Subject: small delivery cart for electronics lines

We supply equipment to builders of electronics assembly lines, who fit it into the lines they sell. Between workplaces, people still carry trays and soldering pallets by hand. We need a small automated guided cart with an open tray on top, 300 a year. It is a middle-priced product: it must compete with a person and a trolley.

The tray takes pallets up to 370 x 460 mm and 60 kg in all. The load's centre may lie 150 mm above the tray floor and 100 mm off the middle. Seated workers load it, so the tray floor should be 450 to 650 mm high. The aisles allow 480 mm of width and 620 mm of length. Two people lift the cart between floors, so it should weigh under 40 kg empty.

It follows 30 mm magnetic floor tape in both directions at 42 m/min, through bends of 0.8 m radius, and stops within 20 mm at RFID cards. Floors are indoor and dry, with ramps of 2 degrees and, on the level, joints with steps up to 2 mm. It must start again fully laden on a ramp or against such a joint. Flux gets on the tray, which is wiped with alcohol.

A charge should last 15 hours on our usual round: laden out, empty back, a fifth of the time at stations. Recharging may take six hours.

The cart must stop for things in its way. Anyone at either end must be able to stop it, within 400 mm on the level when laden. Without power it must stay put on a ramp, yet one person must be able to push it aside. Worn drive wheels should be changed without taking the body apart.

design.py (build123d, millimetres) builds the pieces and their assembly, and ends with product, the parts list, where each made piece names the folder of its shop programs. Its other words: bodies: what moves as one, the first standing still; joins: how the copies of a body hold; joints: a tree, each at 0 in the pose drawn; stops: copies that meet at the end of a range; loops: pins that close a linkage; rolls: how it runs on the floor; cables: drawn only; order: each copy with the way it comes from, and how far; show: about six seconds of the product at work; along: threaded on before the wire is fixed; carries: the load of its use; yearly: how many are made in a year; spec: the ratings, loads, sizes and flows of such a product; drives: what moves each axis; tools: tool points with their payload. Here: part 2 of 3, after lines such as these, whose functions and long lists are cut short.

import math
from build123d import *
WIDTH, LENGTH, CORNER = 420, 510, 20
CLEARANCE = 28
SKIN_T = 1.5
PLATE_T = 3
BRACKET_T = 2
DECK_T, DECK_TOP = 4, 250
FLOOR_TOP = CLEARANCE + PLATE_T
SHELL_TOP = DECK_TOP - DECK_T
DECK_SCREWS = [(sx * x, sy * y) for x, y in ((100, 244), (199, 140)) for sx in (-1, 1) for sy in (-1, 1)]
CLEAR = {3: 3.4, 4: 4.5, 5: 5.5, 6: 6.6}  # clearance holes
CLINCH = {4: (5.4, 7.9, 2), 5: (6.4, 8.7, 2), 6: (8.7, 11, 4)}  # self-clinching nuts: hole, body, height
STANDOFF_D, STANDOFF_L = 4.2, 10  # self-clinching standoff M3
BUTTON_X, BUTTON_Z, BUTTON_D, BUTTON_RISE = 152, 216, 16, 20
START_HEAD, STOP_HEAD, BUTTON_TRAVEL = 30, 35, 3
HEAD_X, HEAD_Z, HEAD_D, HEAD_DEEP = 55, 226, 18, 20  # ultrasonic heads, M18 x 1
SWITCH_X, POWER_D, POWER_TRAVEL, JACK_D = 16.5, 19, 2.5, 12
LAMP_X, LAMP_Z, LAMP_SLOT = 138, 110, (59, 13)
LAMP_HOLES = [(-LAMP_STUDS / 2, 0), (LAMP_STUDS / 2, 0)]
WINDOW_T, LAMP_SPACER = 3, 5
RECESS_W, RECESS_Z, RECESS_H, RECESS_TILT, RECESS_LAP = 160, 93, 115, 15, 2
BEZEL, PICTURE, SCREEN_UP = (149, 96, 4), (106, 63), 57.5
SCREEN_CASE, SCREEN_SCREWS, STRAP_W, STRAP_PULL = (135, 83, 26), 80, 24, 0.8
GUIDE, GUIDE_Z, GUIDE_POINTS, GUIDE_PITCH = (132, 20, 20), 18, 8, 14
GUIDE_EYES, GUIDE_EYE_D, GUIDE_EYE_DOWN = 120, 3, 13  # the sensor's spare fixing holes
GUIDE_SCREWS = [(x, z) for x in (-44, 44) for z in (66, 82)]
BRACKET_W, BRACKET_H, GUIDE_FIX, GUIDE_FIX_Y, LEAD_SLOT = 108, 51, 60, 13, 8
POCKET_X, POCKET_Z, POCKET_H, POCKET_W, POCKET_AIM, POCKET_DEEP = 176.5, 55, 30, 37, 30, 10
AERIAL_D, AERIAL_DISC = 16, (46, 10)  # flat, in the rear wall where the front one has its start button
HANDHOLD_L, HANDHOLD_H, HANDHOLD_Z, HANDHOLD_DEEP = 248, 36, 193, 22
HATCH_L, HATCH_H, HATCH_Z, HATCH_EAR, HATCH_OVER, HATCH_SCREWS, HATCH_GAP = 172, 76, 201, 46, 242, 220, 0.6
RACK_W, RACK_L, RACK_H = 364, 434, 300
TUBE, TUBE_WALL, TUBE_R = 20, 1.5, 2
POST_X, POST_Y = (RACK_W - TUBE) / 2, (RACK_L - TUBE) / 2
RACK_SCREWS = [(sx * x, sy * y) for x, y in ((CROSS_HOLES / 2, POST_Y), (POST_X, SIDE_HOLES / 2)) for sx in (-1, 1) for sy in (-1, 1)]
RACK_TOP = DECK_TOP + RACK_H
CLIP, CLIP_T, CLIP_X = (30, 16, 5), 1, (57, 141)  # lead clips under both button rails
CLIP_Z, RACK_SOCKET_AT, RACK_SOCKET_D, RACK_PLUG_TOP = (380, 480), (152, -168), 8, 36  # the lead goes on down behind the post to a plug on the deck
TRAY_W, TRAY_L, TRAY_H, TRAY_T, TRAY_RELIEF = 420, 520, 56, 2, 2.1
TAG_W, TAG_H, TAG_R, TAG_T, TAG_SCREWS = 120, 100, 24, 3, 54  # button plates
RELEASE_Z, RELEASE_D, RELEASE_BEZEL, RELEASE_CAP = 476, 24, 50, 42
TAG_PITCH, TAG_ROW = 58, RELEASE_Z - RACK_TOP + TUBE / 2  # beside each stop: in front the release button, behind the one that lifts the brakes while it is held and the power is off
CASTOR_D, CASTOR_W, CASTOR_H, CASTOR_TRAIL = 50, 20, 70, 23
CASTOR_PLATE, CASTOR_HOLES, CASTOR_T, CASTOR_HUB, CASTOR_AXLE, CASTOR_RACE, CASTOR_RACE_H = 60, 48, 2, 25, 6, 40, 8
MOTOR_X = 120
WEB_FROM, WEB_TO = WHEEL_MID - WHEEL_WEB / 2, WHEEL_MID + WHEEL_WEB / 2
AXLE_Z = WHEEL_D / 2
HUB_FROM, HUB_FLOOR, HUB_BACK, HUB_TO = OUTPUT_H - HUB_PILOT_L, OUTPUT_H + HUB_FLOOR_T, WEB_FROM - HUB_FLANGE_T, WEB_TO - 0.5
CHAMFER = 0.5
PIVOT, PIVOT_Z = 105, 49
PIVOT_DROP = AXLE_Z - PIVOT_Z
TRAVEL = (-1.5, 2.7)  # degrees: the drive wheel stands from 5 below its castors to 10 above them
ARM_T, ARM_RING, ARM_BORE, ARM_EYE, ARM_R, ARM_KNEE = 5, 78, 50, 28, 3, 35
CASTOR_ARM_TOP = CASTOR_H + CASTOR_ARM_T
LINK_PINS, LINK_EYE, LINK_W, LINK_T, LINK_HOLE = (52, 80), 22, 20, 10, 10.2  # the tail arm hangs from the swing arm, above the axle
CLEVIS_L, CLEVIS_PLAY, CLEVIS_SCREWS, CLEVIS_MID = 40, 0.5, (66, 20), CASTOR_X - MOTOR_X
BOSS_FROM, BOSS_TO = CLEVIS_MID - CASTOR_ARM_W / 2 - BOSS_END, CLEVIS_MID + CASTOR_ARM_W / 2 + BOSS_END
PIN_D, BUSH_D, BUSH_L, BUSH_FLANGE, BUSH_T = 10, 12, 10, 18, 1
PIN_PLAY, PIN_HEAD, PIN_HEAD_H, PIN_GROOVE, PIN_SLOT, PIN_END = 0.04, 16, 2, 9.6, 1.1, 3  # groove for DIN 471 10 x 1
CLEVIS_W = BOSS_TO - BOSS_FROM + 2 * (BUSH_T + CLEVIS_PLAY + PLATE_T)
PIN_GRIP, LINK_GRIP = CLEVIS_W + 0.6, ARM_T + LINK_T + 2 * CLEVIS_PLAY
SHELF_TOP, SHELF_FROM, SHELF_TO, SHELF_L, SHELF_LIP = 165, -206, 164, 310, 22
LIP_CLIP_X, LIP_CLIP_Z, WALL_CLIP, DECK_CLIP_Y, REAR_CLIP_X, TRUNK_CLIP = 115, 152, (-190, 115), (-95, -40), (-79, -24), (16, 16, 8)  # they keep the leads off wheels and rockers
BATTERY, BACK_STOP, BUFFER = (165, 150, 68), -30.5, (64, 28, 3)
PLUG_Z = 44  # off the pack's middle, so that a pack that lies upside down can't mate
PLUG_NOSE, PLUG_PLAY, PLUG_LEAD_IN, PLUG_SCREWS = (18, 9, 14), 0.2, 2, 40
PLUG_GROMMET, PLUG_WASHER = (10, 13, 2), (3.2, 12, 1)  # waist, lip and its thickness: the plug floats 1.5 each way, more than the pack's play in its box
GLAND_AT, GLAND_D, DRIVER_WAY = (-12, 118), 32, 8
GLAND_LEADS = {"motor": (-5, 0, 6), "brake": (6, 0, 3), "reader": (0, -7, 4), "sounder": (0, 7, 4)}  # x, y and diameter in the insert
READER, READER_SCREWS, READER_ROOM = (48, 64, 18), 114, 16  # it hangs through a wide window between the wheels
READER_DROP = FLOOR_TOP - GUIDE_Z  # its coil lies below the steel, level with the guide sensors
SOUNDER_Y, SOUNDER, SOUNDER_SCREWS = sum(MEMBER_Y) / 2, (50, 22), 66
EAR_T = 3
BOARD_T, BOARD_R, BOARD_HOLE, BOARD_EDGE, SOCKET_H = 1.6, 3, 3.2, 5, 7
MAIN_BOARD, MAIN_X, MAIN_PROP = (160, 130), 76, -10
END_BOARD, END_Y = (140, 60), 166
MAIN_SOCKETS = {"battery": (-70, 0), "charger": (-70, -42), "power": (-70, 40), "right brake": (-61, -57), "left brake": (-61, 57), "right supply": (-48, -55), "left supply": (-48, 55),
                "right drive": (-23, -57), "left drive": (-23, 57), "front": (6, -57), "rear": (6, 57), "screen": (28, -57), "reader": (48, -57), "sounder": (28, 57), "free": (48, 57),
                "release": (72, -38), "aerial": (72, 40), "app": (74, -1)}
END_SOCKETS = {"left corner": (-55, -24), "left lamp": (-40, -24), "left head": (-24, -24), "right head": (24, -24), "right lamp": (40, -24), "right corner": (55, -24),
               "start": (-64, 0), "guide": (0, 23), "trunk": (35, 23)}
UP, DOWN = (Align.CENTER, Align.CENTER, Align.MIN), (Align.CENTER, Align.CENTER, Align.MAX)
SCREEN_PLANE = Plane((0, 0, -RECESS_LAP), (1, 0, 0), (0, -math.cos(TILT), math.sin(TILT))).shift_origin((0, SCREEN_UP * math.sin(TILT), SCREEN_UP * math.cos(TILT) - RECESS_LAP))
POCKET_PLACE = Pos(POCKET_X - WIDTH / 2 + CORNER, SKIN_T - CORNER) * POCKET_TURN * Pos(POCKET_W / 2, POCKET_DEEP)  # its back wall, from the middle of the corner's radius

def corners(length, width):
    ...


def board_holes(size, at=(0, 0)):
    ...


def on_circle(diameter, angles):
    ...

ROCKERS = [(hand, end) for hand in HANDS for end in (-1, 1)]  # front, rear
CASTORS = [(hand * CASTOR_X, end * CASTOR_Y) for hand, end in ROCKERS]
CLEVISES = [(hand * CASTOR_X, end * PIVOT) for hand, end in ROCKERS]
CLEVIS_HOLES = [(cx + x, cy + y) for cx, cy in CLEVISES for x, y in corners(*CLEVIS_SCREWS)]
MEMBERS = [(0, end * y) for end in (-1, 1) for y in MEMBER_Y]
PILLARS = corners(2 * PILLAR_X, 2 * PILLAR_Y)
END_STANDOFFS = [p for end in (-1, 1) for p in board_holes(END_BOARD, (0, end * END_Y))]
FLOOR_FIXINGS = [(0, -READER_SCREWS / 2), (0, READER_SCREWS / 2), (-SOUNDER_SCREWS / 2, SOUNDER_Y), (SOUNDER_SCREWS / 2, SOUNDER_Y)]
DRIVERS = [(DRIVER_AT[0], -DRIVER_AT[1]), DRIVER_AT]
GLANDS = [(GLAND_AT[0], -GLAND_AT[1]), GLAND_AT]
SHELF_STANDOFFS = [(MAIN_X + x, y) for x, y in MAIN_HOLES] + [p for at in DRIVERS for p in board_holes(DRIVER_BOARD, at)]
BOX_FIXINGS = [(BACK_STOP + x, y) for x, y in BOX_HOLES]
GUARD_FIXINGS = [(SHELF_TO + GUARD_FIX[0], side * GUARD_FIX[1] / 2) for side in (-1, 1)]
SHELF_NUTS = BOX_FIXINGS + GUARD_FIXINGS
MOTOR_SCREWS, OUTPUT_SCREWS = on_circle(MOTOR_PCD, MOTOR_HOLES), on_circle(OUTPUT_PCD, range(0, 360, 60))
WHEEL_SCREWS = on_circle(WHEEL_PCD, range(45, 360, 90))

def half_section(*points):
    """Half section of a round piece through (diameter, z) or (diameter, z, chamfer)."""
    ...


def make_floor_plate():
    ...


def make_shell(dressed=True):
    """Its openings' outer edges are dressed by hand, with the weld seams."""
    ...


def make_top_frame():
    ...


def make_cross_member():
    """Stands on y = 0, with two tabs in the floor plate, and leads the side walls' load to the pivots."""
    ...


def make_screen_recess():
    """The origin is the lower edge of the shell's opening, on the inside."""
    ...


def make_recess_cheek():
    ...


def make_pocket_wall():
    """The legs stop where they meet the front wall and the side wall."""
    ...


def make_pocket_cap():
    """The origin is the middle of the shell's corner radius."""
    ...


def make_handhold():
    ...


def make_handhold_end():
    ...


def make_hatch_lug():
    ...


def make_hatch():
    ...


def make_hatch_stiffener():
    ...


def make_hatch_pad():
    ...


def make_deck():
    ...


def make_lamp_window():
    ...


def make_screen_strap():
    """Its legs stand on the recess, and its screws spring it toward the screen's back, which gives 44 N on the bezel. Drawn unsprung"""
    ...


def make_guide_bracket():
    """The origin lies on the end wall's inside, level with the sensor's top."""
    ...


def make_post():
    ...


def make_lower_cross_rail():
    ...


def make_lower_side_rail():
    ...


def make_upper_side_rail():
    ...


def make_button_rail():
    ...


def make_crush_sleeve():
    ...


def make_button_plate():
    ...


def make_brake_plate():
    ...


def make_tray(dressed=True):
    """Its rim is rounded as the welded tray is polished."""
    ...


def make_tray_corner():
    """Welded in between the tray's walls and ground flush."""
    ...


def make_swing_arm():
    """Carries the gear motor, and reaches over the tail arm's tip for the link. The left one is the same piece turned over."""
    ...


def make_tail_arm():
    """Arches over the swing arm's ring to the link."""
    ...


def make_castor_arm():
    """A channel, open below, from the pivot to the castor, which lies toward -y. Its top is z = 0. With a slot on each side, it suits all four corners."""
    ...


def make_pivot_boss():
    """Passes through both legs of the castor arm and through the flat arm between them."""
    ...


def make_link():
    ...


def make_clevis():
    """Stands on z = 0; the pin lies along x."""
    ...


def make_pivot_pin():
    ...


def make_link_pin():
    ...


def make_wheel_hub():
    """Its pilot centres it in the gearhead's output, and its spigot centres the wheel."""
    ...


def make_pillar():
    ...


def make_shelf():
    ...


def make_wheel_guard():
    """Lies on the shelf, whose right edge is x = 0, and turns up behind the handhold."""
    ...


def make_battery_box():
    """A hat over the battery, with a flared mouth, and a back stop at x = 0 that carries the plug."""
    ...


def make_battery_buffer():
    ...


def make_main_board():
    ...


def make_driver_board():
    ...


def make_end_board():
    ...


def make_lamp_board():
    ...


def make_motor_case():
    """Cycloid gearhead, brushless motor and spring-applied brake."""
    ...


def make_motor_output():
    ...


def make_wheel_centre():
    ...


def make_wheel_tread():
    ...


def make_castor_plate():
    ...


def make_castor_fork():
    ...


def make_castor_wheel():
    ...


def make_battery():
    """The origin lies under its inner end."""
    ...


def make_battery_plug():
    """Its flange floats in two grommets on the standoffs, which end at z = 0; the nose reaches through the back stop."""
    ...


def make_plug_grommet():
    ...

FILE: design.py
def make_screen():
    with BuildPart() as screen:
        with BuildSketch():
            RectangleRounded(*BEZEL[:2], 2)
        extrude(amount=BEZEL[2])
        chamfer(screen.edges().group_by(Axis.Z)[-1], 1)
        with Locations((0, 0, BEZEL[2])):
            Box(*PICTURE, 4, mode=Mode.SUBTRACT)
        with BuildSketch():
            RectangleRounded(*SCREEN_CASE[:2], 3)
        extrude(amount=-SCREEN_CASE[2])
        with Locations((0, 0, -SCREEN_CASE[2])), GridLocations(SCREEN_SCREWS, 0, 2, 1):
            Cylinder(2, 9, align=UP, mode=Mode.SUBTRACT)
    return screen.part


def make_screen_glass():
    with BuildPart() as glass:
        with Locations((0, 0, BEZEL[2] - 2)):
            Box(*PICTURE, 1.2, align=UP)
    return glass.part


def make_guide_sensor():
    """Its top is z = 0, and its lamps face -y."""
    with BuildPart() as sensor:
        Box(*GUIDE, align=(Align.CENTER, Align.MIN, Align.MAX))
        chamfer(sensor.edges().filter_by(Axis.Z), 1)
        with BuildSketch(Plane.XZ):
            with Locations((0, -GUIDE[2] / 2 + 1)), GridLocations(GUIDE_PITCH, 0, GUIDE_POINTS, 1):
                Circle(2.5)
        extrude(amount=-0.6, mode=Mode.SUBTRACT)
        with BuildSketch(Plane.XZ):
            with Locations((0, -GUIDE_EYE_DOWN)), GridLocations(GUIDE_EYES, 0, 2, 1):
                Circle(GUIDE_EYE_D / 2)
        extrude(amount=-GUIDE[1], mode=Mode.SUBTRACT)
        with Locations((0, GUIDE_FIX_Y)), GridLocations(GUIDE_FIX, 0, 2, 1):
            Hole(2, 9)
    return sensor.part


def make_ultrasonic_head():
    with BuildPart() as head:
        with BuildSketch():
            RegularPolygon(12, 6, major_radius=False)
        extrude(amount=5)
        revolve(half_section((0, 0), (26.5, 0), (26.5, 5, 1.5), (0, 5)), Axis.Z, mode=Mode.INTERSECT)
        revolve(half_section((0, -HEAD_DEEP), (HEAD_D, -HEAD_DEEP, 1), (HEAD_D, 10, 1), (13, 10), (11, 8.5), (0, 8.5)), Axis.Z)
    return head.part


def make_button_body():
    """Collar, barrel and contact block of a 16 mm mushroom button."""
    with BuildPart() as body:
        revolve(half_section((0, -12), (BUTTON_D, -12), (BUTTON_D, 0), (22, 0), (22, 6, 1), (13.2, 6), (13.2, -1), (0, -1)), Axis.Z)
        with Locations((0, 0, -12)):
            Cylinder(BUTTON_D / 2 - 0.8, 16, align=DOWN)
        with Locations((0, 0, -28)), GridLocations(6, 0, 2, 1):
            Box(0.5, 2.8, 6, align=DOWN)
    return body.part


def mushroom(d, rim, edge):
    skirt = 6 + BUTTON_TRAVEL
    with BuildPart() as head:
        with BuildSketch(Plane.XZ) as section:
            with BuildLine():
                Polyline((0, BUTTON_RISE), (0, 2.5), (6.5, 2.5), (6.5, skirt), (d / 2, skirt), (d / 2, rim))
                TangentArc((0, BUTTON_RISE), (d / 2, rim), tangent=(1, 0))
            make_face()
            fillet(section.vertices().sort_by_distance((d / 2, rim))[0], edge)
        revolve(axis=Axis.Z)
    return head.part


def make_start_head():
    return mushroom(START_HEAD, 15, 2.5)


def make_stop_head():
    return mushroom(STOP_HEAD, 16.5, 4)


def make_power_button():
    with BuildPart() as button:
        revolve(half_section((0, -30), (POWER_D - 2, -30), (POWER_D - 2, -16), (POWER_D, -16), (POWER_D, 0), (22, 0), (22, 2, 0.8), (16.9, 2), (16.9, 1.75), (14.7, 1.75), (14.7, -0.6 - POWER_TRAVEL), (0, -0.6 - POWER_TRAVEL)), Axis.Z)
        with Locations((0, 0, -30), *[(x, y, -30) for x, y in on_circle(9.5, range(0, 360, 90))]):
            Box(0.5, 2.8, 7, align=DOWN)
    return button.part


def make_power_cap():
    with BuildPart() as cap:
        revolve(half_section((0, -0.5), (14.5, -0.5), (14.5, 2.3, 0.15), (0, 2.3)), Axis.Z)
    return cap.part


def make_charging_socket():
    with BuildPart() as socket:
        revolve(half_section((0, -14), (JACK_D, -14), (JACK_D, 0), (16, 0), (16, 2, CHAMFER), (6.3, 2), (6.3, -8), (2.5, -8), (2.5, 1), (0, 1)), Axis.Z)  # for a 5.5 x 2.5 plug
        with Locations((0, 0, -14)), GridLocations(3.5, 0, 3, 1):  # pin, sleeve and break contact
            Box(0.4, 2.2, 4.5, align=DOWN)
    return socket.part


def make_release_body():
    with BuildPart() as body:
        revolve(half_section((0, -24), (RELEASE_D, -24), (RELEASE_D, 0), (RELEASE_BEZEL, 0), (RELEASE_BEZEL, 10, 2), (RELEASE_CAP + 0.2, 10), (RELEASE_CAP + 0.2, 2), (0, 2)), Axis.Z)
        with Locations((0, 0, -24)):
            Box(10, 20, 16, align=DOWN)  # its microswitch
    return body.part


def make_release_cap():
    with BuildPart() as cap:
        with Locations((0, 0, 2 + BUTTON_TRAVEL)):
            Cylinder(RELEASE_CAP / 2, 11, align=UP)
        fillet(cap.edges().group_by(Axis.Z)[-1], 3)
    return cap.part


def make_rack_socket():
    with BuildPart() as socket:
        with BuildSketch():
            RegularPolygon(5.5, 6, major_radius=False)
        extrude(amount=3)
        revolve(half_section((0, -11), (RACK_SOCKET_D, -11, CHAMFER), (RACK_SOCKET_D, 11, CHAMFER), (5.6, 11), (5.6, 4), (0, 4)), Axis.Z)
    return socket.part


def make_rack_plug():
    """Moulded onto each of the rack's leads; drawn as it sits on the socket."""
    with BuildPart() as plug:
        revolve(half_section((0, 4.5), (5.4, 4.5, 0.3), (5.4, 11), (RACK_SOCKET_D, 11), (RACK_SOCKET_D, 5), (10, 5, 0.3), (10, 15, 0.3), (9, 15), (9, 27), (5.5, RACK_PLUG_TOP), (0, RACK_PLUG_TOP)), Axis.Z)
    return plug.part


def adhesive_clip(length, width, high):
    """Its back sticks to z = 0, and the lead goes in under its tongue from +y."""
    with BuildPart() as clip:
        Box(length, width, high, align=UP)
        fillet(clip.edges().filter_by(Axis.X).group_by(Axis.Z)[-1].sort_by(Axis.Y)[0], 1.5 * CLIP_T)
        with Locations((0, 1.5 * CLIP_T, CLIP_T)):
            Box(length, width, high - 2 * CLIP_T, align=UP, mode=Mode.SUBTRACT)
    return clip.part


def make_lead_clip():
    return adhesive_clip(*CLIP)


def make_trunk_clip():
    return adhesive_clip(*TRUNK_CLIP)


def make_aerial():
    across, high = AERIAL_DISC
    with BuildPart() as aerial:
        revolve(half_section((0, -12), (AERIAL_D, -12), (AERIAL_D, 0), (across, 0), (across - 2, high), (0, high)), Axis.Z)
        fillet(aerial.edges().group_by(Axis.Z)[-1], 4)
    return aerial.part


def make_gland():
    """It opens in halves, so that the leads go in with their plugs on, and grips each of them."""
    with BuildPart() as gland:
        with BuildSketch():
            RegularPolygon(19, 6, major_radius=False)
        extrude(amount=7)
        revolve(half_section((0, -10), (GLAND_D, -10, 1), (GLAND_D, 0), (36, 0), (36, 20, 3), (0, 20)), Axis.Z)
        for x, y, d in GLAND_LEADS.values():
            with Locations((x, y)):
                Hole(d / 2 + 0.1)
    return gland.part


def ears(span, plane=Plane.XY):
    with BuildSketch(plane) as outline:
        SlotOverall(span + 14, 14)
        with GridLocations(span, 0, 2, 1):
            Circle(CLEAR[4] / 2, mode=Mode.SUBTRACT)
    return outline.sketch


def make_card_reader():
    """Its ears lie on the floor plate, at z = 0."""
    with BuildPart() as reader:
        with Locations((0, 0, -READER_DROP)):
            Box(*READER, align=UP)
        fillet(reader.edges().filter_by(Axis.Z), 4)
        extrude(ears(READER_SCREWS, Plane.XY.rotated((0, 0, 90))), EAR_T)
    return reader.part


def make_sounder():
    with BuildPart() as sounder:
        Cylinder(SOUNDER[0] / 2, SOUNDER[1], align=UP)
        fillet(sounder.edges().group_by(Axis.Z)[-1], 3)
        extrude(ears(SOUNDER_SCREWS), EAR_T)
        Cylinder(SOUNDER[0] / 3, 2, align=UP, mode=Mode.SUBTRACT)
    return sounder.part


# Standard parts

SCREW_HEADS = {"ISO4762": {3: (5.5, 3, 2.5), 6: (10, 6, 5)}, "ISO7380": {3: (5.7, 1.65, 2), 4: (7.6, 2.2, 2.5), 5: (9.5, 2.75, 3), 6: (10.5, 3.3, 4)}, "ISO10642": {5: (11.2, 3.1, 3)}}  # across, high, key


def make_screw(name):
    standard, size = name.split(" M")
    d, length = map(int, size.split("x"))
    across, high, key = SCREW_HEADS[standard][d]
    head = {"ISO4762": [(d, 0), (across, 0), (across, high, d / 12), (0, high)],
            "ISO7380": [(d, 0), (across, 0), (across, 0.15 * high), (0.9 * across, 0.42 * high), (0.7 * across, 0.76 * high), (0.42 * across, high), (0, high)],
            "ISO10642": [(d, -high), (across, 0), (0, 0)]}[standard]
    with BuildPart() as screw:
        revolve(half_section((0, -length), (d, -length, 0.12 * d), *head), Axis.Z)
        with BuildSketch(Plane.XY.offset(head[-1][1])):
            RegularPolygon(key / 2, 6, major_radius=False)
        extrude(amount=-0.55 * high, mode=Mode.SUBTRACT)
    return screw.part


def make_nut(d, flats, high):
    with BuildPart() as nut:
        with BuildSketch():
            RegularPolygon(flats / 2, 6, major_radius=False)
            Circle(d / 2, mode=Mode.SUBTRACT)
        extrude(amount=high)
    return nut.part


def make_lock_nut(d, flats, hexagon, high):
    with BuildPart() as nut:
        add(make_nut(d, flats, hexagon))
        revolve(half_section((d, hexagon), (0.94 * flats, hexagon), (0.94 * flats, high, 0.45), (d, high)), Axis.Z)
    return nut.part


def make_ring(bore, outside, high):
    with BuildPart() as ring:
        Cylinder(outside / 2, high, align=UP)
        Hole(bore / 2)
    return ring.part


def make_clinch_nut(d):
    shank, body, high = CLINCH[d]
    with BuildPart() as nut:
        revolve(half_section((d, -0.9), (shank, -0.9), (shank, 0), (body, 0), (body, high), (d, high)), Axis.Z)
    return nut.part


def make_weld_stud():
    with BuildPart() as stud:
        Cylinder(2.25, 1, align=UP)
        chamfer(stud.edges().group_by(Axis.Z)[-1], 0.25)
        Cylinder(1.335, 2, align=UP)  # plain neck, where the rolled thread runs out
        with Locations((0, 0, 2)):
            Cylinder(1.5, 14, align=UP)
        chamfer(stud.edges().group_by(Axis.Z)[-1], 0.3)
    return stud.part


def make_bush():
    with BuildPart() as bush:
        revolve(half_section((PIN_D, BUSH_T), (PIN_D, BUSH_T - BUSH_L), (BUSH_D, BUSH_T - BUSH_L, CHAMFER), (BUSH_D, 0), (BUSH_FLANGE, 0), (BUSH_FLANGE, BUSH_T)), Axis.Z)
    return bush.part


def make_pin_circlip():
    inner, lug, width, hole, wide, gap = PIN_GROOVE / 2, 3.3, 1.8, 1.5, 3, 2.4
    across = gap / 2 + wide / 2
    with BuildPart() as ring:
        with BuildSketch() as flat:
            with Locations((0, 0.2 * width)):
                Circle(inner + 0.8 * width)  # off centre: the ring thins towards its lugs
            with Locations((-across, -0.6 * inner), (across, -0.6 * inner)):
                Rectangle(wide, inner + lug, align=(Align.CENTER, Align.MAX))
            Circle(inner + lug, mode=Mode.INTERSECT)
            Circle(inner, mode=Mode.SUBTRACT)
            Rectangle(gap, inner + 2 * lug, align=(Align.CENTER, Align.MAX), mode=Mode.SUBTRACT)
            fillet(flat.vertices(), 0.15 * width)
            down = math.sqrt((inner + lug - hole) ** 2 - across**2)
            with Locations((-across, -down), (across, -down)):
                Circle(hole / 2, mode=Mode.SUBTRACT)
        extrude(amount=1)
    return ring.part


# Screws of the drives, clevises, castors and pillars are set with medium thread locker.
SCREWS = {"Deck screw": "ISO10642 M5x12", "Rack screw": "ISO4762 M6x12", "Tray screw": "ISO7380 M4x30", "Plate screw": "ISO7380 M4x30", "Hatch screw": "ISO7380 M4x8", "Bracket screw": "ISO7380 M4x8",
          "Guide screw": "ISO7380 M4x10", "Strap screw": "ISO7380 M4x10", "Box screw": "ISO7380 M4x8", "Floor screw": "ISO7380 M4x10", "Castor screw": "ISO7380 M6x12", "Guard screw": "ISO7380 M4x8",
          "Wheel screw": "ISO4762 M6x16", "Clevis screw": "ISO7380 M5x10", "Pillar screw": "ISO7380 M5x12", "Shelf screw": "ISO7380 M5x12", "Board screw": "ISO7380 M3x6", "End board screw": "ISO7380 M3x6",
          "Plug screw": "ISO7380 M3x6", "Motor screw": "ISO4762 M3x10", "Hub screw": "ISO4762 M3x10"}

# Places. The rear end is the front end turned half round; the left drive is the right one turned likewise.
FLIP = Rot(180, 0, 0)
HALVES = [Rot(0, 0, 0), Rot(0, 0, 180)]
FRONT = Location(Plane((0, -LENGTH / 2, 0), (1, 0, 0), (0, -1, 0)))  # x across, y up, z out of the wall
ENDS = [half * FRONT for half in HALVES]
BEHIND = Pos(0, 0, -SKIN_T) * FLIP
CORNER_PLACES = [half * Pos(0, 0, POCKET_Z) * Rot(0, over, 0) * Pos(WIDTH / 2 - CORNER, CORNER - LENGTH / 2) for half in HALVES for over in (180, 0)]
HEADS = [end * Pos(x, HEAD_Z) for end in ENDS for x in (-HEAD_X, HEAD_X)] + [place * POCKET_PLACE * Rot(90, 0, 0) for place in CORNER_PLACES]
TAGS = [half * Location(Plane((0, -RACK_L / 2, RACK_TOP - TUBE / 2), (1, 0, 0), (0, -1, 0))) for half in HALVES]
RELEASE, FREE = [tag * Pos(-TAG_PITCH / 2, TAG_ROW, TAG_T) for tag in TAGS]
BUTTONS = [FRONT * Pos(-BUTTON_X, BUTTON_Z)] + [tag * Pos(TAG_PITCH / 2, TAG_ROW, TAG_T) for tag in TAGS]
POWER, JACK, AERIAL = FRONT * Pos(SWITCH_X, HEAD_Z), FRONT * Pos(-SWITCH_X, HEAD_Z), ENDS[1] * Pos(-BUTTON_X, BUTTON_Z)
LAMPS = [end * Pos(x, LAMP_Z) * BEHIND for end in ENDS for x in (-LAMP_X, LAMP_X)]
STUDS = [lamp * Pos(*at) for lamp in LAMPS for at in LAMP_HOLES]
LAMP_BACK = WINDOW_T + LAMP_SPACER + BOARD_T
RECESS = Pos(0, SKIN_T - LENGTH / 2, RECESS_Z)
SCREEN = RECESS * Location(SCREEN_PLANE)
STRAP = SCREEN * Pos(0, 0, -SCREEN_CASE[2] - STRAP_PULL - SKIN_T)
GUIDES = [half * Pos(0, SKIN_T - LENGTH / 2, GUIDE_Z + GUIDE[2]) for half in HALVES]
HANDHOLD = Location(Plane((WIDTH / 2 - HANDHOLD_DEEP - SKIN_T, 0, HANDHOLD_Z), (0, 1, 0), (1, 0, 0)))
HATCH = Location(Plane((SKIN_T - WIDTH / 2, 0, HATCH_Z), (0, -1, 0), (-1, 0, 0)))
LUGS = [HATCH * Pos(x, 0) for x in (-HATCH_SCREWS / 2, HATCH_SCREWS / 2)]
END_BOARDS = [half * Pos(0, -END_Y, CLEARANCE + STANDOFF_L) for half in HALVES]
CASTOR_PLACES = [Pos(x, y, CASTOR_H) * Rot(0, 0, -90) for x, y in CASTORS]
CASTOR_AXLE_AT = Pos(-CASTOR_TRAIL, 0, CASTOR_D / 2 - CASTOR_H) * Rot(90, 0, 0)
CASTOR_BOLTS = [(cx + x, cy + y) for cx, cy in CASTORS for x, y in corners(CASTOR_HOLES, CASTOR_HOLES)]
DRIVES = [half * Location(Plane((MOTOR_X, 0, AXLE_Z), (0, 1, 0), (1, 0, 0))) for half in HALVES]
TURNED_OVER = Pos(0, 0, ARM_T) * Rot(0, 180, 0)
SWING_ARMS, TAIL_ARMS = [DRIVES[0], DRIVES[1] * TURNED_OVER], [DRIVES[0] * TURNED_OVER, DRIVES[1]]
CASTOR_ARMS = [Pos(x, y, CASTOR_ARM_TOP) * HALVES[y > 0] for x, y in CLEVISES]
PIVOTS = [DRIVES[hand < 0] * Pos(hand * end * PIVOT, -PIVOT_DROP) for hand, end in ROCKERS]
LINK_PIN_PLACES = [drive * Pos(0, up, ARM_T) * FLIP for drive in DRIVES for up in LINK_PINS[::-1]]
PINS = [pivot * Pos(0, 0, CLEVIS_MID - CLEVIS_W / 2) for pivot in PIVOTS]
BOARD_Z = SHELF_TOP - BRACKET_T + STANDOFF_L
MAIN_PLACE, DRIVER_PLACES = Pos(MAIN_X, 0, BOARD_Z), [Pos(*at, BOARD_Z) for at in DRIVERS]
PLUG = Location(Plane((BACK_STOP + STANDOFF_L, 0, SHELF_TOP + PLUG_Z), (0, 1, 0), (1, 0, 0)))
PLUG_FIXINGS = [PLUG * Pos(x, 0) for x in (-PLUG_SCREWS / 2, PLUG_SCREWS / 2)]
TAG_FIXINGS = [tag * Pos(x, 0) for tag in TAGS for x in (-TAG_SCREWS / 2, TAG_SCREWS / 2)]
RAIL_CLIPS = [Location(Plane((x, -POST_Y, RACK_TOP - TUBE), (-1, 0, 0), (0, 0, -1))) for x in CLIP_X]
POST_CLIPS = [Location(Plane((POST_X, TUBE / 2 - POST_Y, z), (0, 0, -1), (0, 1, 0))) for z in CLIP_Z]
RACK_SOCKETS = [half * Pos(*RACK_SOCKET_AT, DECK_TOP) for half in HALVES]
REAR_CLIPS = [HALVES[1] * clip for clip in RAIL_CLIPS + POST_CLIPS] + [Location(Plane((x, -RACK_SOCKET_AT[1], SHELL_TOP), (1, 0, 0), (0, 0, -1))) for x in REAR_CLIP_X]
DECK_CLIPS = [Location(Plane((RACK_SOCKET_AT[0], y, SHELL_TOP), (0, 1, 0), (0, 0, -1))) for y in DECK_CLIP_Y]
WALL_CLIPS = [half * Location(Plane((sx * (WIDTH / 2 - SKIN_T), *WALL_CLIP), (0, 0, sx), (-sx, 0, 0))) for half in HALVES for sx in (-1, 1)]
LIPS = [half * Location(Plane((0, -SHELF_L / 2, LIP_CLIP_Z), (1, 0, 0), (0, -1, 0))) for half in HALVES]  # x across, y up, z out of the shelf's lip
LIP_CLIPS = [lip * Pos(x, 0) for lip in LIPS for x in (-LIP_CLIP_X, LIP_CLIP_X)]
TRUNK_CLIPS = [lip * Pos(END_SOCKETS["trunk"][0], 0) * Rot(0, 0, 90) for lip in LIPS]

if __name__ == "__main__":
    sizes = {size: make_screw(size) for size in set(SCREWS.values())}
    screw = {name: sizes[size] for name, size in SCREWS.items()}
    clinch = {d: make_clinch_nut(d) for d in CLINCH}
    standoff, m3_nut, m4_nut = make_ring(3, STANDOFF_D, STANDOFF_L), make_lock_nut(3, 5.5, 2.4, 4), make_lock_nut(4, 7, 3.2, 5)

    def each(shape, places):
        return [place * shape for place in places]

    def at(points, z, turn=Rot(0, 0, 0)):
        return [Pos(x, y, z) * turn for x, y in points]

    def on(places, *within):
        return [place * inner for place in places for inner in within]

    assembly = Compound(children=[
        Pos(0, 0, CLEARANCE) * make_floor_plate(),  # Floor plate-1
        Pos(0, 0, FLOOR_TOP) * make_shell(),  # Shell-1
        Pos(0, 0, SHELL_TOP - PLATE_T) * make_top_frame(),  # Top frame-1
        *each(make_cross_member(), on(at(MEMBERS, FLOOR_TOP), Location(Plane.XZ.offset(-PLATE_T / 2)))),  # Cross member
        RECESS * make_screen_recess(),  # Screen recess-1
        *each(make_recess_cheek(), [RECESS * Location(Plane.YZ.offset(x)) for x in (-RECESS_W / 2 - SKIN_T, RECESS_W / 2)]),  # Recess cheek
        *each(make_pocket_wall(), on(CORNER_PLACES, POCKET_PLACE)),  # Pocket wall
        *each(make_pocket_cap(), on(CORNER_PLACES, Pos(0, 0, POCKET_H / 2), Pos(0, 0, -POCKET_H / 2 - SKIN_T))),  # Pocket cap
        HANDHOLD * make_handhold(),  # Handhold-1
        *each(make_handhold_end(), [HANDHOLD * Location(Plane.YZ.offset(x)) for x in (-HANDHOLD_L / 2 - SKIN_T, HANDHOLD_L / 2)]),  # Handhold end
        *each(make_hatch_lug(), on(LUGS, FLIP)),  # Hatch lug
        *each(make_weld_stud(), STUDS),  # Weld stud
        *each(clinch[4], on(LUGS, FLIP * Pos(0, 0, BRACKET_T))),  # Lug nut
        *each(clinch[5], at(DECK_SCREWS, SHELL_TOP - PLATE_T, FLIP)),  # Frame nut
        *each(clinch[4], at(FLOOR_FIXINGS, CLEARANCE, FLIP)),  # Floor nut
        *each(standoff, at(END_STANDOFFS, CLEARANCE)),  # End standoff

        *each(make_castor_plate(), CASTOR_PLACES),  # Castor plate
        *each(make_castor_fork(), CASTOR_PLACES),  # Castor fork
        *each(make_castor_wheel(), on(CASTOR_PLACES, CASTOR_AXLE_AT)),  # Castor wheel
        *each(screw["Castor screw"], at(CASTOR_BOLTS, CASTOR_H - CASTOR_T, FLIP)),  # Castor screw

        *each(make_swing_arm(), SWING_ARMS),  # Swing arm
        *each(make_tail_arm(), TAIL_ARMS),  # Tail arm
        *each(make_castor_arm(), CASTOR_ARMS),  # Castor arm
        *each(clinch[6], at(CASTOR_BOLTS, CASTOR_ARM_TOP)),  # Castor nut
        *each(make_pivot_boss(), PIVOTS),  # Pivot boss
        *each(make_bush(), on(PIVOTS, Pos(0, 0, BOSS_TO), Pos(0, 0, BOSS_FROM) * FLIP)),  # Pivot bush
        *each(make_clevis(), at(CLEVISES, FLOOR_TOP)),  # Clevis
        *each(clinch[5], at(CLEVIS_HOLES, FLOOR_TOP + PLATE_T)),  # Clevis nut
        *each(screw["Clevis screw"], at(CLEVIS_HOLES, CLEARANCE, FLIP)),  # Clevis screw
        *each(make_pivot_pin(), PINS),  # Pivot pin
        *each(make_link_pin(), LINK_PIN_PLACES),  # Link pin
        *each(make_link(), on(DRIVES, Pos(0, sum(LINK_PINS) / 2, -CLEVIS_PLAY - LINK_T))),  # Link
        *each(make_pin_circlip(), on(PINS, Pos(0, 0, PIN_GRIP + 0.05)) + on(LINK_PIN_PLACES, Pos(0, 0, LINK_GRIP + 0.05))),  # Pin circlip
        *each(make_motor_case(), DRIVES),  # Gear motor
        *each(make_motor_output(), DRIVES),  # Gear motor output
        *each(screw["Motor screw"], on(DRIVES, *at(MOTOR_SCREWS, ARM_T))),  # Motor screw
        *each(make_wheel_hub(), DRIVES),  # Wheel hub
        *each(screw["Hub screw"], on(DRIVES, *at(OUTPUT_SCREWS, HUB_FLOOR))),  # Hub screw
        *each(make_wheel_centre(), DRIVES),  # Wheel centre
        *each(make_wheel_tread(), DRIVES),  # Wheel tread
        *each(screw["Wheel screw"], on(DRIVES, *at(WHEEL_SCREWS, WEB_TO))),  # Wheel screw

        *each(make_guide_bracket(), GUIDES),  # Guide bracket
        *each(clinch[4], on(ENDS, *at(GUIDE_SCREWS, -SKIN_T - BRACKET_T, FLIP))),  # Bracket nut
        *each(screw["Bracket screw"], on(ENDS, *at(GUIDE_SCREWS, 0))),  # Bracket screw
        *each(make_guide_sensor(), GUIDES),  # Guide sensor
        *each(screw["Guide screw"], on(GUIDES, *at([(-GUIDE_FIX / 2, GUIDE_FIX_Y), (GUIDE_FIX / 2, GUIDE_FIX_Y)], BRACKET_T))),  # Guide screw
        Pos(0, 0, FLOOR_TOP) * make_card_reader(),  # Card reader-1
        Pos(0, SOUNDER_Y, FLOOR_TOP) * make_sounder(),  # Sounder-1
        *each(screw["Floor screw"], at(FLOOR_FIXINGS, FLOOR_TOP + EAR_T)),  # Floor screw
        *each(make_ultrasonic_head(), HEADS),  # Ultrasonic head
        *each(make_nut(HEAD_D, 22, 4), on(HEADS, BEHIND)),  # Head nut
        BUTTONS[0] * make_button_body(),  # Start button-1
        BUTTONS[0] * make_start_head(),  # Start head-1
        *each(make_button_body(), BUTTONS[1:]),  # Stop button
        *each(make_stop_head(), BUTTONS[1:]),  # Stop head
        *each(make_nut(BUTTON_D, 19, 4), on(BUTTONS[:1], BEHIND) + on(BUTTONS[1:], Pos(0, 0, -TAG_T) * FLIP)),  # Button nut
        POWER * make_power_button(),  # Power button-1
        POWER * make_power_cap(),  # Power cap-1
        POWER * BEHIND * make_nut(POWER_D, 22, 3),  # Power nut-1
        FREE * make_power_button(),  # Brake button-1
        FREE * make_power_cap(),  # Brake cap-1
        FREE * Pos(0, 0, -TAG_T) * FLIP * make_nut(POWER_D, 22, 3),  # Brake nut-1
        JACK * make_charging_socket(),  # Charging socket-1
        JACK * BEHIND * make_nut(JACK_D, 14, 4),  # Socket nut-1
        AERIAL * make_aerial(),  # Aerial-1
        AERIAL * BEHIND * make_nut(AERIAL_D, 19, 4),  # Aerial nut-1
        *each(make_lamp_window(), LAMPS),  # Lamp window
        *each(make_ring(4.3, 8, LAMP_SPACER), on(STUDS, Pos(0, 0, WINDOW_T))),  # Lamp spacer
        *each(make_lamp_board(), on(LAMPS, Pos(0, 0, LAMP_BACK) * FLIP)),  # Lamp board
        *each(m3_nut, on(STUDS, Pos(0, 0, LAMP_BACK))),  # Lamp nut
        SCREEN * make_screen(),  # Screen-1
        SCREEN * make_screen_glass(),  # Screen glass-1
        STRAP * make_screen_strap(),  # Screen strap-1
        *each(screw["Strap screw"], on([STRAP], *at([(-SCREEN_SCREWS / 2, 0), (SCREEN_SCREWS / 2, 0)], 0, FLIP))),  # Strap screw
        *each(make_end_board(), END_BOARDS),  # End board
        *each(screw["End board screw"], on(END_BOARDS, *at(board_holes(END_BOARD), BOARD_T))),  # End board screw

        *each(make_pillar(), at(PILLARS, FLOOR_TOP)),  # Pillar
        *each(screw["Pillar screw"], at(PILLARS, CLEARANCE, FLIP)),  # Pillar screw
        Pos(0, 0, SHELF_TOP) * make_shelf(),  # Shelf-1
        *each(screw["Shelf screw"], at(PILLARS, SHELF_TOP)),  # Shelf screw
        *each(clinch[4], at(SHELF_NUTS, SHELF_TOP - BRACKET_T, FLIP)),  # Shelf nut
        *each(standoff, at(SHELF_STANDOFFS, SHELF_TOP - BRACKET_T)),  # Shelf standoff
        *each(make_gland(), at(GLANDS, SHELF_TOP)),  # Gland
        *each(make_nut(GLAND_D, 41, 6), at(GLANDS, SHELF_TOP - BRACKET_T, FLIP)),  # Gland nut
        MAIN_PLACE * make_main_board(),  # Main board-1
        *each(make_driver_board(), DRIVER_PLACES),  # Driver board
        *each(screw["Board screw"], at(SHELF_STANDOFFS, BOARD_Z + BOARD_T)),  # Board screw
        Pos(BACK_STOP, 0, SHELF_TOP) * make_battery_box(),  # Battery box-1
        *each(screw["Box screw"], at(BOX_FIXINGS, SHELF_TOP + BRACKET_T)),  # Box screw
        Pos(SHELF_TO, 0, SHELF_TOP) * make_wheel_guard(),  # Wheel guard-1
        *each(screw["Guard screw"], at(GUARD_FIXINGS, SHELF_TOP + BRACKET_T)),  # Guard screw
        *each(make_trunk_clip(), TRUNK_CLIPS),  # Trunk clip
        *each(standoff, on(PLUG_FIXINGS, Pos(0, 0, -STANDOFF_L))),  # Plug standoff
        PLUG * make_battery_plug(),  # Battery plug-1
        *each(make_plug_grommet(), PLUG_FIXINGS),  # Plug grommet
        *each(make_ring(*PLUG_WASHER), PLUG_FIXINGS),  # Plug washer
        *each(screw["Plug screw"], on(PLUG_FIXINGS, Pos(0, 0, PLUG_WASHER[2]))),  # Plug screw
        PLUG * Pos(0, 0, -STANDOFF_L - BUFFER[2]) * make_battery_buffer(),  # Battery buffer-1
        Pos(BACK_STOP - BUFFER[2], 0, SHELF_TOP) * make_battery(),  # Battery-1
        HATCH * make_hatch(),  # Hatch-1
        HATCH * FLIP * make_hatch_stiffener(),  # Hatch stiffener-1
        HATCH * FLIP * Pos(0, 0, PLATE_T) * make_hatch_pad(),  # Hatch pad-1
        *each(screw["Hatch screw"], on(LUGS, Pos(0, 0, SKIN_T))),  # Hatch screw

        Pos(0, 0, SHELL_TOP) * make_deck(),  # Deck-1
        *each(screw["Deck screw"], at(DECK_SCREWS, DECK_TOP)),  # Deck screw
        *each(clinch[6], at(RACK_SCREWS, SHELL_TOP, FLIP)),  # Deck nut
        *each(make_rack_socket(), RACK_SOCKETS),  # Rack socket
        *each(make_nut(RACK_SOCKET_D, 11, 3), on(RACK_SOCKETS, Pos(0, 0, -DECK_T) * FLIP)),  # Rack socket nut
        *each(make_post(), on(HALVES, Pos(POST_X, -POST_Y, DECK_TOP), Pos(POST_X, POST_Y, DECK_TOP))),  # Post
        *each(make_lower_cross_rail(), on(HALVES, Pos(0, -POST_Y, DECK_TOP + TUBE / 2))),  # Lower cross rail
        *each(make_lower_side_rail(), on(HALVES, Pos(POST_X, 0, DECK_TOP + TUBE / 2) * Rot(0, 0, 90))),  # Lower side rail
        *each(make_button_rail(), on(HALVES, Pos(0, -POST_Y, RACK_TOP - TUBE / 2))),  # Button rail
        *each(make_upper_side_rail(), on(HALVES, Pos(POST_X, 0, RACK_TOP - TUBE / 2) * Rot(0, 0, 90))),  # Upper side rail
        *each(screw["Rack screw"], at(RACK_SCREWS, DECK_TOP + TUBE_WALL)),  # Rack screw
        *each(make_crush_sleeve(), at(RACK_SCREWS, RACK_TOP) + TAG_FIXINGS),  # Crush sleeve
        TAGS[0] * make_button_plate(),  # Button plate-1
        TAGS[1] * make_brake_plate(),  # Brake plate-1
        *each(screw["Plate screw"], on(TAG_FIXINGS, Pos(0, 0, TAG_T))),  # Plate screw
        *each(m4_nut, on(TAG_FIXINGS, Pos(0, 0, -TUBE) * FLIP)),  # Plate nut
        RELEASE * make_release_body(),  # Release button-1
        RELEASE * make_release_cap(),  # Release cap-1
        RELEASE * Pos(0, 0, -TAG_T) * FLIP * make_nut(RELEASE_D, 30, 6),  # Release nut-1
        *each(make_lead_clip(), RAIL_CLIPS + POST_CLIPS + DECK_CLIPS + WALL_CLIPS + LIP_CLIPS + REAR_CLIPS),  # Lead clip
        *each(make_rack_plug(), RACK_SOCKETS),  # Rack plug
        Pos(0, 0, RACK_TOP) * make_tray(),  # Tray-1
        *each(make_tray_corner(), on(HALVES, Pos(TRAY_W / 2 - CORNER, TRAY_L / 2 - CORNER, RACK_TOP), Pos(TRAY_W / 2 - CORNER, CORNER - TRAY_L / 2, RACK_TOP) * Rot(0, 0, -90))),  # Tray corner
        *each(screw["Tray screw"], at(RACK_SCREWS, RACK_TOP + TRAY_T)),  # Tray screw
        *each(m4_nut, at(RACK_SCREWS, RACK_TOP - TUBE, FLIP)),  # Tray nut
    ])


def made(name, material, finish, **more):
    return {name: {"folder": name.lower().replace(" ", "_"), "material": material, "finish": finish, **more}}


def unit(sold_as, material, finish, grams, *threads):
    return {"bought": sold_as, "material": material, "finish": finish, "grams": grams, **({"threads": list(threads)} if threads else {})}


def thread(male, d, pitch, z0, z1, at=(0, 0)):
    return {"male": male, "d": d, "pitch": pitch, "from": [*at, z0], "to": [*at, z1]}


def copies(name, last, first=1):
    return [f"{name}-{k}" for k in range(first, last + 1)]


def half_of(name, count, side):
    """The copies of the front end or right drive (side 0), or of the rear end or left drive (side 1); the four rockers count on to 3."""
    return copies(name, count * (side + 1), count * side + 1)


def point(place, x=0, y=0, z=0):
    return [round(v, 3) for v in (place * Pos(x, y, z)).position]


def way(place, x=0, y=0, z=1):
    return [round(v, 4) for v in (place * Pos(x, y, z)).position - place.position]


def put(names, direction=(0, 0, 1), travel=30):
    return {"put": [names] if isinstance(names, str) else names, "from": list(direction), "travel": travel}


def round_about(name, first, outward):
    """Fasteners of the rack's four sides, two at each: along z, then outward."""
    steps = []
    for ks, (wx, wy) in (((0, 2), (0, -1)), ((1, 3), (0, 1)), ((4, 5), (-1, 0)), ((6, 7), (1, 0))):
        steps.append({"put": [f"{name}-{k + 1}" for k in ks], "path": [[0, 0, first], [wx * outward, wy * outward, 0]]})
    return steps


def group(name, first, *steps):
    return {"group": name, "steps": [{"put": [first]}, *steps]}


BELOW, LEFT, RIGHT, AHEAD, ASTERN = (0, 0, -1), (-1, 0, 0), (1, 0, 0), (0, -1, 0), (0, 1, 0)
SIDES, ARMS = ("right", "left"), ("Swing arm-1", "Tail arm-1", "Swing arm-2", "Tail arm-2")


def shell_steps():
    steps = [group("recess", "Screen recess-1", put("Recess cheek-1", LEFT), put("Recess cheek-2", RIGHT)), put("@recess", ASTERN, 60),
             group("handhold", "Handhold-1", put("Handhold end-1", AHEAD), put("Handhold end-2", ASTERN)), put("@handhold", LEFT, 40)]
    for n in (1, 2):
        steps += [group(f"lug {n}", f"Hatch lug-{n}", put(f"Lug nut-{n}", RIGHT)), put(f"@lug {n}", RIGHT)]
    for k, place in enumerate(CORNER_PLACES):
        steps += [group(f"pocket {k + 1}", f"Pocket wall-{k + 1}", put(f"Pocket cap-{2 * k + 1}", way(place)), put(f"Pocket cap-{2 * k + 2}", way(place, z=-1))),
                  put(f"@pocket {k + 1}", way(place * POCKET_PLACE, y=1, z=0), 40)]
    return steps + [put(half_of("Weld stud", 4, side), way(end, z=-1)) for side, end in enumerate(ENDS)]


def rocker_steps(k, *more):
    """On the bench: welded, plated, and fitted with its clevis."""
    (hand, end), n = ROCKERS[k], k + 1
    out, inward = (hand, 0, 0), (-hand, 0, 0)
    return group(f"rocker {n}", f"Castor arm-{n}", put(ARMS[k], (0, -end, 0), 40), put(f"Pivot boss-{n}", out, 100), put(half_of("Castor nut", 4, k)),
                 put(f"Pivot bush-{2 * n - 1}", out), put(f"Pivot bush-{2 * n}", inward), put(f"Link pin-{n}", out), *more,
                 group(f"clevis {n}", f"Clevis-{n}", put(half_of("Clevis nut", 4, k))), put(f"@clevis {n}", BELOW, 50), put(f"Pivot pin-{n}", inward, 115), put(f"Pin circlip-{n}", out, 10))


def drive_steps(side):
    n, front, rear, out, inward = side + 1, 2 * side, 2 * side + 1, way(DRIVES[side]), way(DRIVES[side], z=-1)
    return [
        rocker_steps(front, put([f"Gear motor-{n}", f"Gear motor output-{n}"], inward), put(half_of("Motor screw", 9, side), out), put(f"Wheel hub-{n}", out), put(half_of("Hub screw", 6, side), out, 40),
                     put([f"Wheel centre-{n}", f"Wheel tread-{n}"], out, 45), put(half_of("Wheel screw", 4, side), out, 40)),
        {"put": [f"@rocker {front + 1}"], "path": [[0, 0, 30], way(DRIVES[side], z=-14), [0, 0, 230]]}, put(half_of("Clevis screw", 4, front), BELOW, 15),
        rocker_steps(rear), {"put": [f"@rocker {rear + 1}"], "path": [way(DRIVES[side], z=-25), [0, 0, 230]]}, put(half_of("Clevis screw", 4, rear), BELOW, 15),
        put(f"Link-{n}", inward, 20), put(half_of("Pin circlip", 2, side + 2), inward, 10)]


def corner_steps():
    steps = []
    for n, head in enumerate(HEADS[4:], 5):
        sx, sy = (math.copysign(1, v) for v in point(head)[:2])
        steps += [put(f"Ultrasonic head-{n}", way(head), 40), {"put": [f"Head nut-{n}"], "path": [way(head, z=-19), [0, 0, 60], [-30 * sx, -30 * sy, 0], [0, 0, 170]]}]
    return steps


def end_steps(side):
    n, out, inward = side + 1, way(ENDS[side]), way(ENDS[side], z=-1)
    return [group(f"guide {n}", f"Guide bracket-{n}", put(half_of("Bracket nut", 4, side), inward), put(f"Guide sensor-{n}", BELOW), put(half_of("Guide screw", 2, side))),
            put(f"@guide {n}", BELOW, 70), put(half_of("Bracket screw", 4, side), out),
            put(half_of("Lamp window", 2, side), inward), put(half_of("Lamp spacer", 4, side), inward), put(half_of("Lamp board", 2, side), inward), put(half_of("Lamp nut", 4, side), inward),
            put(half_of("Ultrasonic head", 2, side), out), put(half_of("Head nut", 2, side), inward),
            put(f"End board-{n}"), put(half_of("End board screw", 4, side))]


ORDER = [
    {"put": ["Floor plate-1"]}, put([*copies("Floor nut", 4), *copies("End standoff", 8)], BELOW, 15), put(copies("Cross member", 4)),
    group("shell", "Shell-1", *shell_steps(), group("frame", "Top frame-1", put(copies("Frame nut", 8), BELOW)), put("@frame")), put("@shell", travel=60),
    *corner_steps(), *drive_steps(0), *drive_steps(1),
    *[put([f"Castor {part}-{k}" for part in ("plate", "fork", "wheel")], BELOW, 60) for k in range(1, 5)], put(copies("Castor screw", 16), BELOW, 70),
    put(["Card reader-1", "Sounder-1"]), put(copies("Floor screw", 4)), *end_steps(0), *end_steps(1),
    put(["Start button-1", "Start head-1"], AHEAD, 40), put("Button nut-1", ASTERN, 40), put(["Power button-1", "Power cap-1"], AHEAD, 45), put("Charging socket-1", AHEAD), put(["Power nut-1", "Socket nut-1"], ASTERN, 45),
    put("Aerial-1", ASTERN), put("Aerial nut-1", AHEAD),
    put(["Screen-1", "Screen glass-1"], way(SCREEN), 50), put("Screen strap-1", way(SCREEN, z=-1), 40), put(copies("Strap screw", 2), way(SCREEN, z=-1)),
    *[{"put": [f"Lead clip-{n}"], "path": [way(place, z=35), [0, 0, 160]]} for n, place in enumerate(WALL_CLIPS, 7)], put(copies("Pillar", 4)), put(copies("Pillar screw", 4), BELOW, 20),
    group("shelf", "Shelf-1", put(copies("Shelf nut", len(SHELF_NUTS)), BELOW), put(copies("Shelf standoff", len(SHELF_STANDOFFS)), BELOW), put(copies("Gland", 2)), put(copies("Gland nut", 2), BELOW),
          put([*copies("Lead clip", 12, 11), "Trunk clip-1"], AHEAD, 10), put([*copies("Lead clip", 14, 13), "Trunk clip-2"], ASTERN, 10),
          group("box", "Battery box-1", put(copies("Plug standoff", 2), LEFT), put("Battery buffer-1", LEFT), put(["Battery plug-1", *copies("Plug grommet", 2)], RIGHT),
                put(copies("Plug washer", 2), RIGHT), put(copies("Plug screw", 2), RIGHT)), put("@box"), put(copies("Box screw", 4)),
          put(["Main board-1", *copies("Driver board", 2)]), put(copies("Board screw", len(SHELF_STANDOFFS)))),
    {"put": ["@shelf"], "path": [[20, 0, 0], [0, 0, 120]]}, put(copies("Shelf screw", 4)), put("Wheel guard-1", travel=90), put(copies("Guard screw", 2)),
    put("Battery-1", LEFT, 190), group("hatch", "Hatch-1", put("Hatch stiffener-1", RIGHT), put("Hatch pad-1", RIGHT)), put("@hatch", LEFT), put(copies("Hatch screw", 2), LEFT),
    group("deck", "Deck-1", put(copies("Deck nut", 8), BELOW), put(copies("Rack socket", 2)), put(copies("Rack socket nut", 2), BELOW), put([*copies("Lead clip", 6, 5), *copies("Lead clip", 20, 19)], BELOW, 10)), put("@deck"), put(copies("Deck screw", 8)),
    group("rack", "Lower cross rail-1", put("Post-1", RIGHT), put("Post-4", LEFT), put("Button rail-1"), put([*copies("Lower side rail", 2), *copies("Upper side rail", 2)], ASTERN),
          put(["Post-2", "Post-3"], ASTERN), put(["Lower cross rail-2", "Button rail-2"], ASTERN)),
    put("@rack"), *round_about("Rack screw", 40, 70), put([*copies("Lead clip", 2), *copies("Lead clip", 16, 15)], BELOW, 10), put(copies("Lead clip", 4, 3), ASTERN, 10), put(copies("Lead clip", 18, 17), AHEAD, 10),
    put(copies("Crush sleeve", 8)), put(copies("Crush sleeve", 10, 9), AHEAD), put(copies("Crush sleeve", 12, 11), ASTERN),
    group("release", "Button plate-1", put(["Release button-1", "Release cap-1"], AHEAD, 50), put("Release nut-1", ASTERN, 50), put(["Stop button-1", "Stop head-1"], AHEAD, 50), put("Button nut-2", ASTERN, 50)),
    put("@release", AHEAD, 50), put(copies("Plate screw", 2), AHEAD, 40), put(copies("Plate nut", 2), ASTERN),
    group("brake", "Brake plate-1", put(["Brake button-1", "Brake cap-1"], ASTERN, 50), put("Brake nut-1", AHEAD, 50), put(["Stop button-2", "Stop head-2"], ASTERN, 50), put("Button nut-3", AHEAD, 50)),
    put("@brake", ASTERN, 50), put(copies("Plate screw", 4, 3), ASTERN, 40), put(copies("Plate nut", 4, 3), AHEAD),
    put(copies("Rack plug", 2)),
    group("tray", "Tray-1", put(copies("Tray corner", 4), travel=60)), put("@tray"), put(copies("Tray screw", 8), travel=40), *round_about("Tray nut", -20, 70),
]


def joined(how, these, those):
    """Joins each of these to one of those, in equal shares."""
    return [[name, those[k * len(those) // len(these)], how] for k, name in enumerate(these)]


RACK_SEAMS = {"Lower cross rail-1": (1, 4), "Button rail-1": (1, 4), "Lower cross rail-2": (2, 3), "Button rail-2": (2, 3),
              "Lower side rail-1": (1, 2), "Upper side rail-1": (1, 2), "Lower side rail-2": (3, 4), "Upper side rail-2": (3, 4)}
JOINS = [
    # MIG stitches inside the body; TIG on its skin, the rockers, the rack and the tray; spot welds on the hatch; capacitor-discharge studs
    *joined("weld", ["Shell-1", *copies("Cross member", 4)], ["Floor plate-1"]),
    *joined("weld", ["Top frame-1", "Screen recess-1", *copies("Recess cheek", 2), "Handhold-1", *copies("Handhold end", 2), *copies("Hatch lug", 2), *copies("Pocket cap", 8), *copies("Weld stud", 8)], ["Shell-1"]),
    *joined("weld", copies("Recess cheek", 2), ["Screen recess-1"]), *joined("weld", copies("Handhold end", 2), ["Handhold-1"]), *joined("weld", copies("Pocket cap", 8), copies("Pocket wall", 4)),
    *[[name, f"Post-{k}", "weld"] for name, posts in RACK_SEAMS.items() for k in posts], *joined("weld", copies("Tray corner", 4), ["Tray-1"]),
    *joined("weld", copies("Pivot boss", 4), ARMS), *joined("weld", copies("Pivot boss", 4), copies("Castor arm", 4)), *joined("weld", copies("Castor arm", 4), ARMS), ["Hatch stiffener-1", "Hatch-1", "weld"],
    *joined("press", copies("Lug nut", 2), copies("Hatch lug", 2)), *joined("press", copies("Frame nut", 8), ["Top frame-1"]), *joined("press", copies("Floor nut", 4), ["Floor plate-1"]),
    *joined("press", copies("Castor nut", 16), copies("Castor arm", 4)), *joined("press", copies("End standoff", 8), ["Floor plate-1"]),
    *joined("press", copies("Clevis nut", 16), copies("Clevis", 4)), *joined("press", copies("Bracket nut", 8), copies("Guide bracket", 2)), *joined("press", copies("Deck nut", 8), ["Deck-1"]),
    *joined("press", [*copies("Shelf nut", len(SHELF_NUTS)), *copies("Shelf standoff", len(SHELF_STANDOFFS))], ["Shelf-1"]), *joined("press", copies("Plug standoff", 2), ["Battery box-1"]),
    *joined("press", copies("Pivot pin", 4), copies("Clevis", 4)), *joined("press", copies("Pivot bush", 8), copies("Pivot boss", 4)), *joined("press", copies("Link pin", 4), ARMS),
    *joined("snap", copies("Pin circlip", 8), [*copies("Pivot pin", 4), *copies("Link pin", 4)]),
    *joined("glue", copies("Lead clip", 20), ["Button rail-1", "Post-1", "Deck-1", "Shell-1", "Shell-1", "Shelf-1", "Shelf-1", "Button rail-2", "Post-3", "Deck-1"]), *joined("glue", copies("Trunk clip", 2), ["Shelf-1"]),
    ["Hatch pad-1", "Hatch stiffener-1", "glue"], ["Battery buffer-1", "Battery box-1", "glue"],
]


def parts_of(k, *kinds):
    return [copy for piece, count in kinds for copy in half_of(piece, count, k)]


def hinge(name, on, moves, at, axis=RIGHT, **more):
    return {"name": name, "type": "hinge", "on": on, "moves": moves, "at": at, "axis": list(axis), **more}


BODIES, JOINTS, STOPS, LOOPS = {"chassis": ["Floor plate-1"]}, [], [], []
ROCKER_BODIES = [f"{name} {end}" for name in SIDES for end in ("arm", "tail")]
for k, body in enumerate(ROCKER_BODIES):
    BODIES[body] = [ARMS[k], f"Pin circlip-{k + 5}", *parts_of(k, ("Castor arm", 1), ("Pivot boss", 1), ("Pivot bush", 2), ("Link pin", 1), ("Castor nut", 4), ("Castor plate", 1), ("Castor screw", 4))]
for side, name in enumerate(SIDES):
    front, rear = 2 * side, 2 * side + 1
    upper, lower = (point(LINK_PIN_PLACES[k], z=ARM_T + CLEVIS_PLAY + LINK_T / 2) for k in (front, rear))
    BODIES[f"{name} arm"] += parts_of(side, ("Gear motor", 1), ("Motor screw", 9))
    BODIES[f"{name} link"] = [f"Link-{side + 1}"]
    BODIES[f"{name} wheel"] = parts_of(side, ("Gear motor output", 1), ("Wheel hub", 1), ("Hub screw", 6), ("Wheel centre", 1), ("Wheel tread", 1), ("Wheel screw", 4))
    JOINTS += [hinge(f"{name} suspension", "chassis", f"{name} arm", point(PIVOTS[front], z=CLEVIS_MID), range=list(TRAVEL), holds_by="load"),
               hinge(f"{name} tail", "chassis", f"{name} tail", point(PIVOTS[rear], z=CLEVIS_MID)), hinge(f"{name} link", f"{name} arm", f"{name} link", upper),
               hinge(f"{name} wheel", f"{name} arm", f"{name} wheel", point(DRIVES[side]))]
    LOOPS += [{"between": [f"{name} link", f"{name} tail"], "at": lower, "axis": list(RIGHT)}]
    STOPS += [{"joint": f"{name} suspension", "at": at, "between": [ARMS[front], ARMS[rear]]} for at in TRAVEL]
for n, (place, rocker) in enumerate(zip(CASTOR_PLACES, ROCKER_BODIES), 1):
    BODIES[f"castor fork {n}"], BODIES[f"castor wheel {n}"] = [f"Castor fork-{n}"], [f"Castor wheel-{n}"]
    JOINTS += [hinge(f"swivel {n}", rocker, f"castor fork {n}", point(place, z=-CASTOR_RACE_H), (0, 0, 1)), hinge(f"castor {n}", f"castor fork {n}", f"castor wheel {n}", point(place * CASTOR_AXLE_AT))]
# A stop button latches when pressed, and a twist lets it go; only its stroke is a joint
for name, head, place in (("start", "Start head-1", BUTTONS[0]), ("front stop", "Stop head-1", BUTTONS[1]), ("rear stop", "Stop head-2", BUTTONS[2]), ("release", "Release cap-1", RELEASE),
                          ("power", "Power cap-1", POWER), ("brake", "Brake cap-1", FREE)):
    BODIES[f"{name} button"], flush = [head], place is POWER or place is FREE
    JOINTS += [{"name": name, "type": "slide", "on": "chassis", "moves": f"{name} button", "at": point(place, z=2 if flush else 6), "axis": way(place, z=-1), "range": [0, POWER_TRAVEL if flush else BUTTON_TRAVEL]}]


def cable(d, *route, finish="black rubber", arm=None):
    """A cable along straight runs, with bends of 3.2 diameters' radius. With arm, its first run and bend ride on that rocker."""
    route = [Vector(p) for p in route]
    ways = [(b - a).normalized() for a, b in zip(route, route[1:])]
    through = [(route[0], ways[0])]
    for p, a, b in zip(route[1:], ways, ways[1:]):
        reach = 3.2 * d * math.tan(math.radians(a.get_angle(b)) / 2)
        through += [(p - a * reach, a), (p + b * reach, b)]
    through += [(route[-1], ways[-1])]
    return {"d": d, "finish": finish, "through": [[arm if arm and k < 3 else "chassis", [round(v, 2) for v in p], [round(v, 3) for v in w]] for k, (p, w) in enumerate(through)]}


def into(board, socket, z, aside=0, high=SOCKET_H):
    """The last run of a cable: from the height z straight down into a board's socket."""
    x, y, top = point(board, socket[0], socket[1] + aside, BOARD_T + high)
    return [(x, y, z), (x, y, top)]


def main(socket, z, aside=0):
    return into(MAIN_PLACE, MAIN_SOCKETS[socket], z, aside)


def along_lip(side, sx, row, leave):
    """Inward through a clip on the shelf's lip, in one of three rows, as far as x = leave."""
    return [point(LIPS[side], sx * x, 3.5 * row - 4.5, CLIP[2] / 2) for x in (LIP_CLIP_X + CLIP[0], leave)]


def rise(side, lead, z):
    """Up through the front or rear gland to the height z."""
    (x, y), (dx, dy, _) = GLANDS[side], GLAND_LEADS[lead]
    return [(x + dx, y + dy, 125), (x + dx, y + dy, z)]
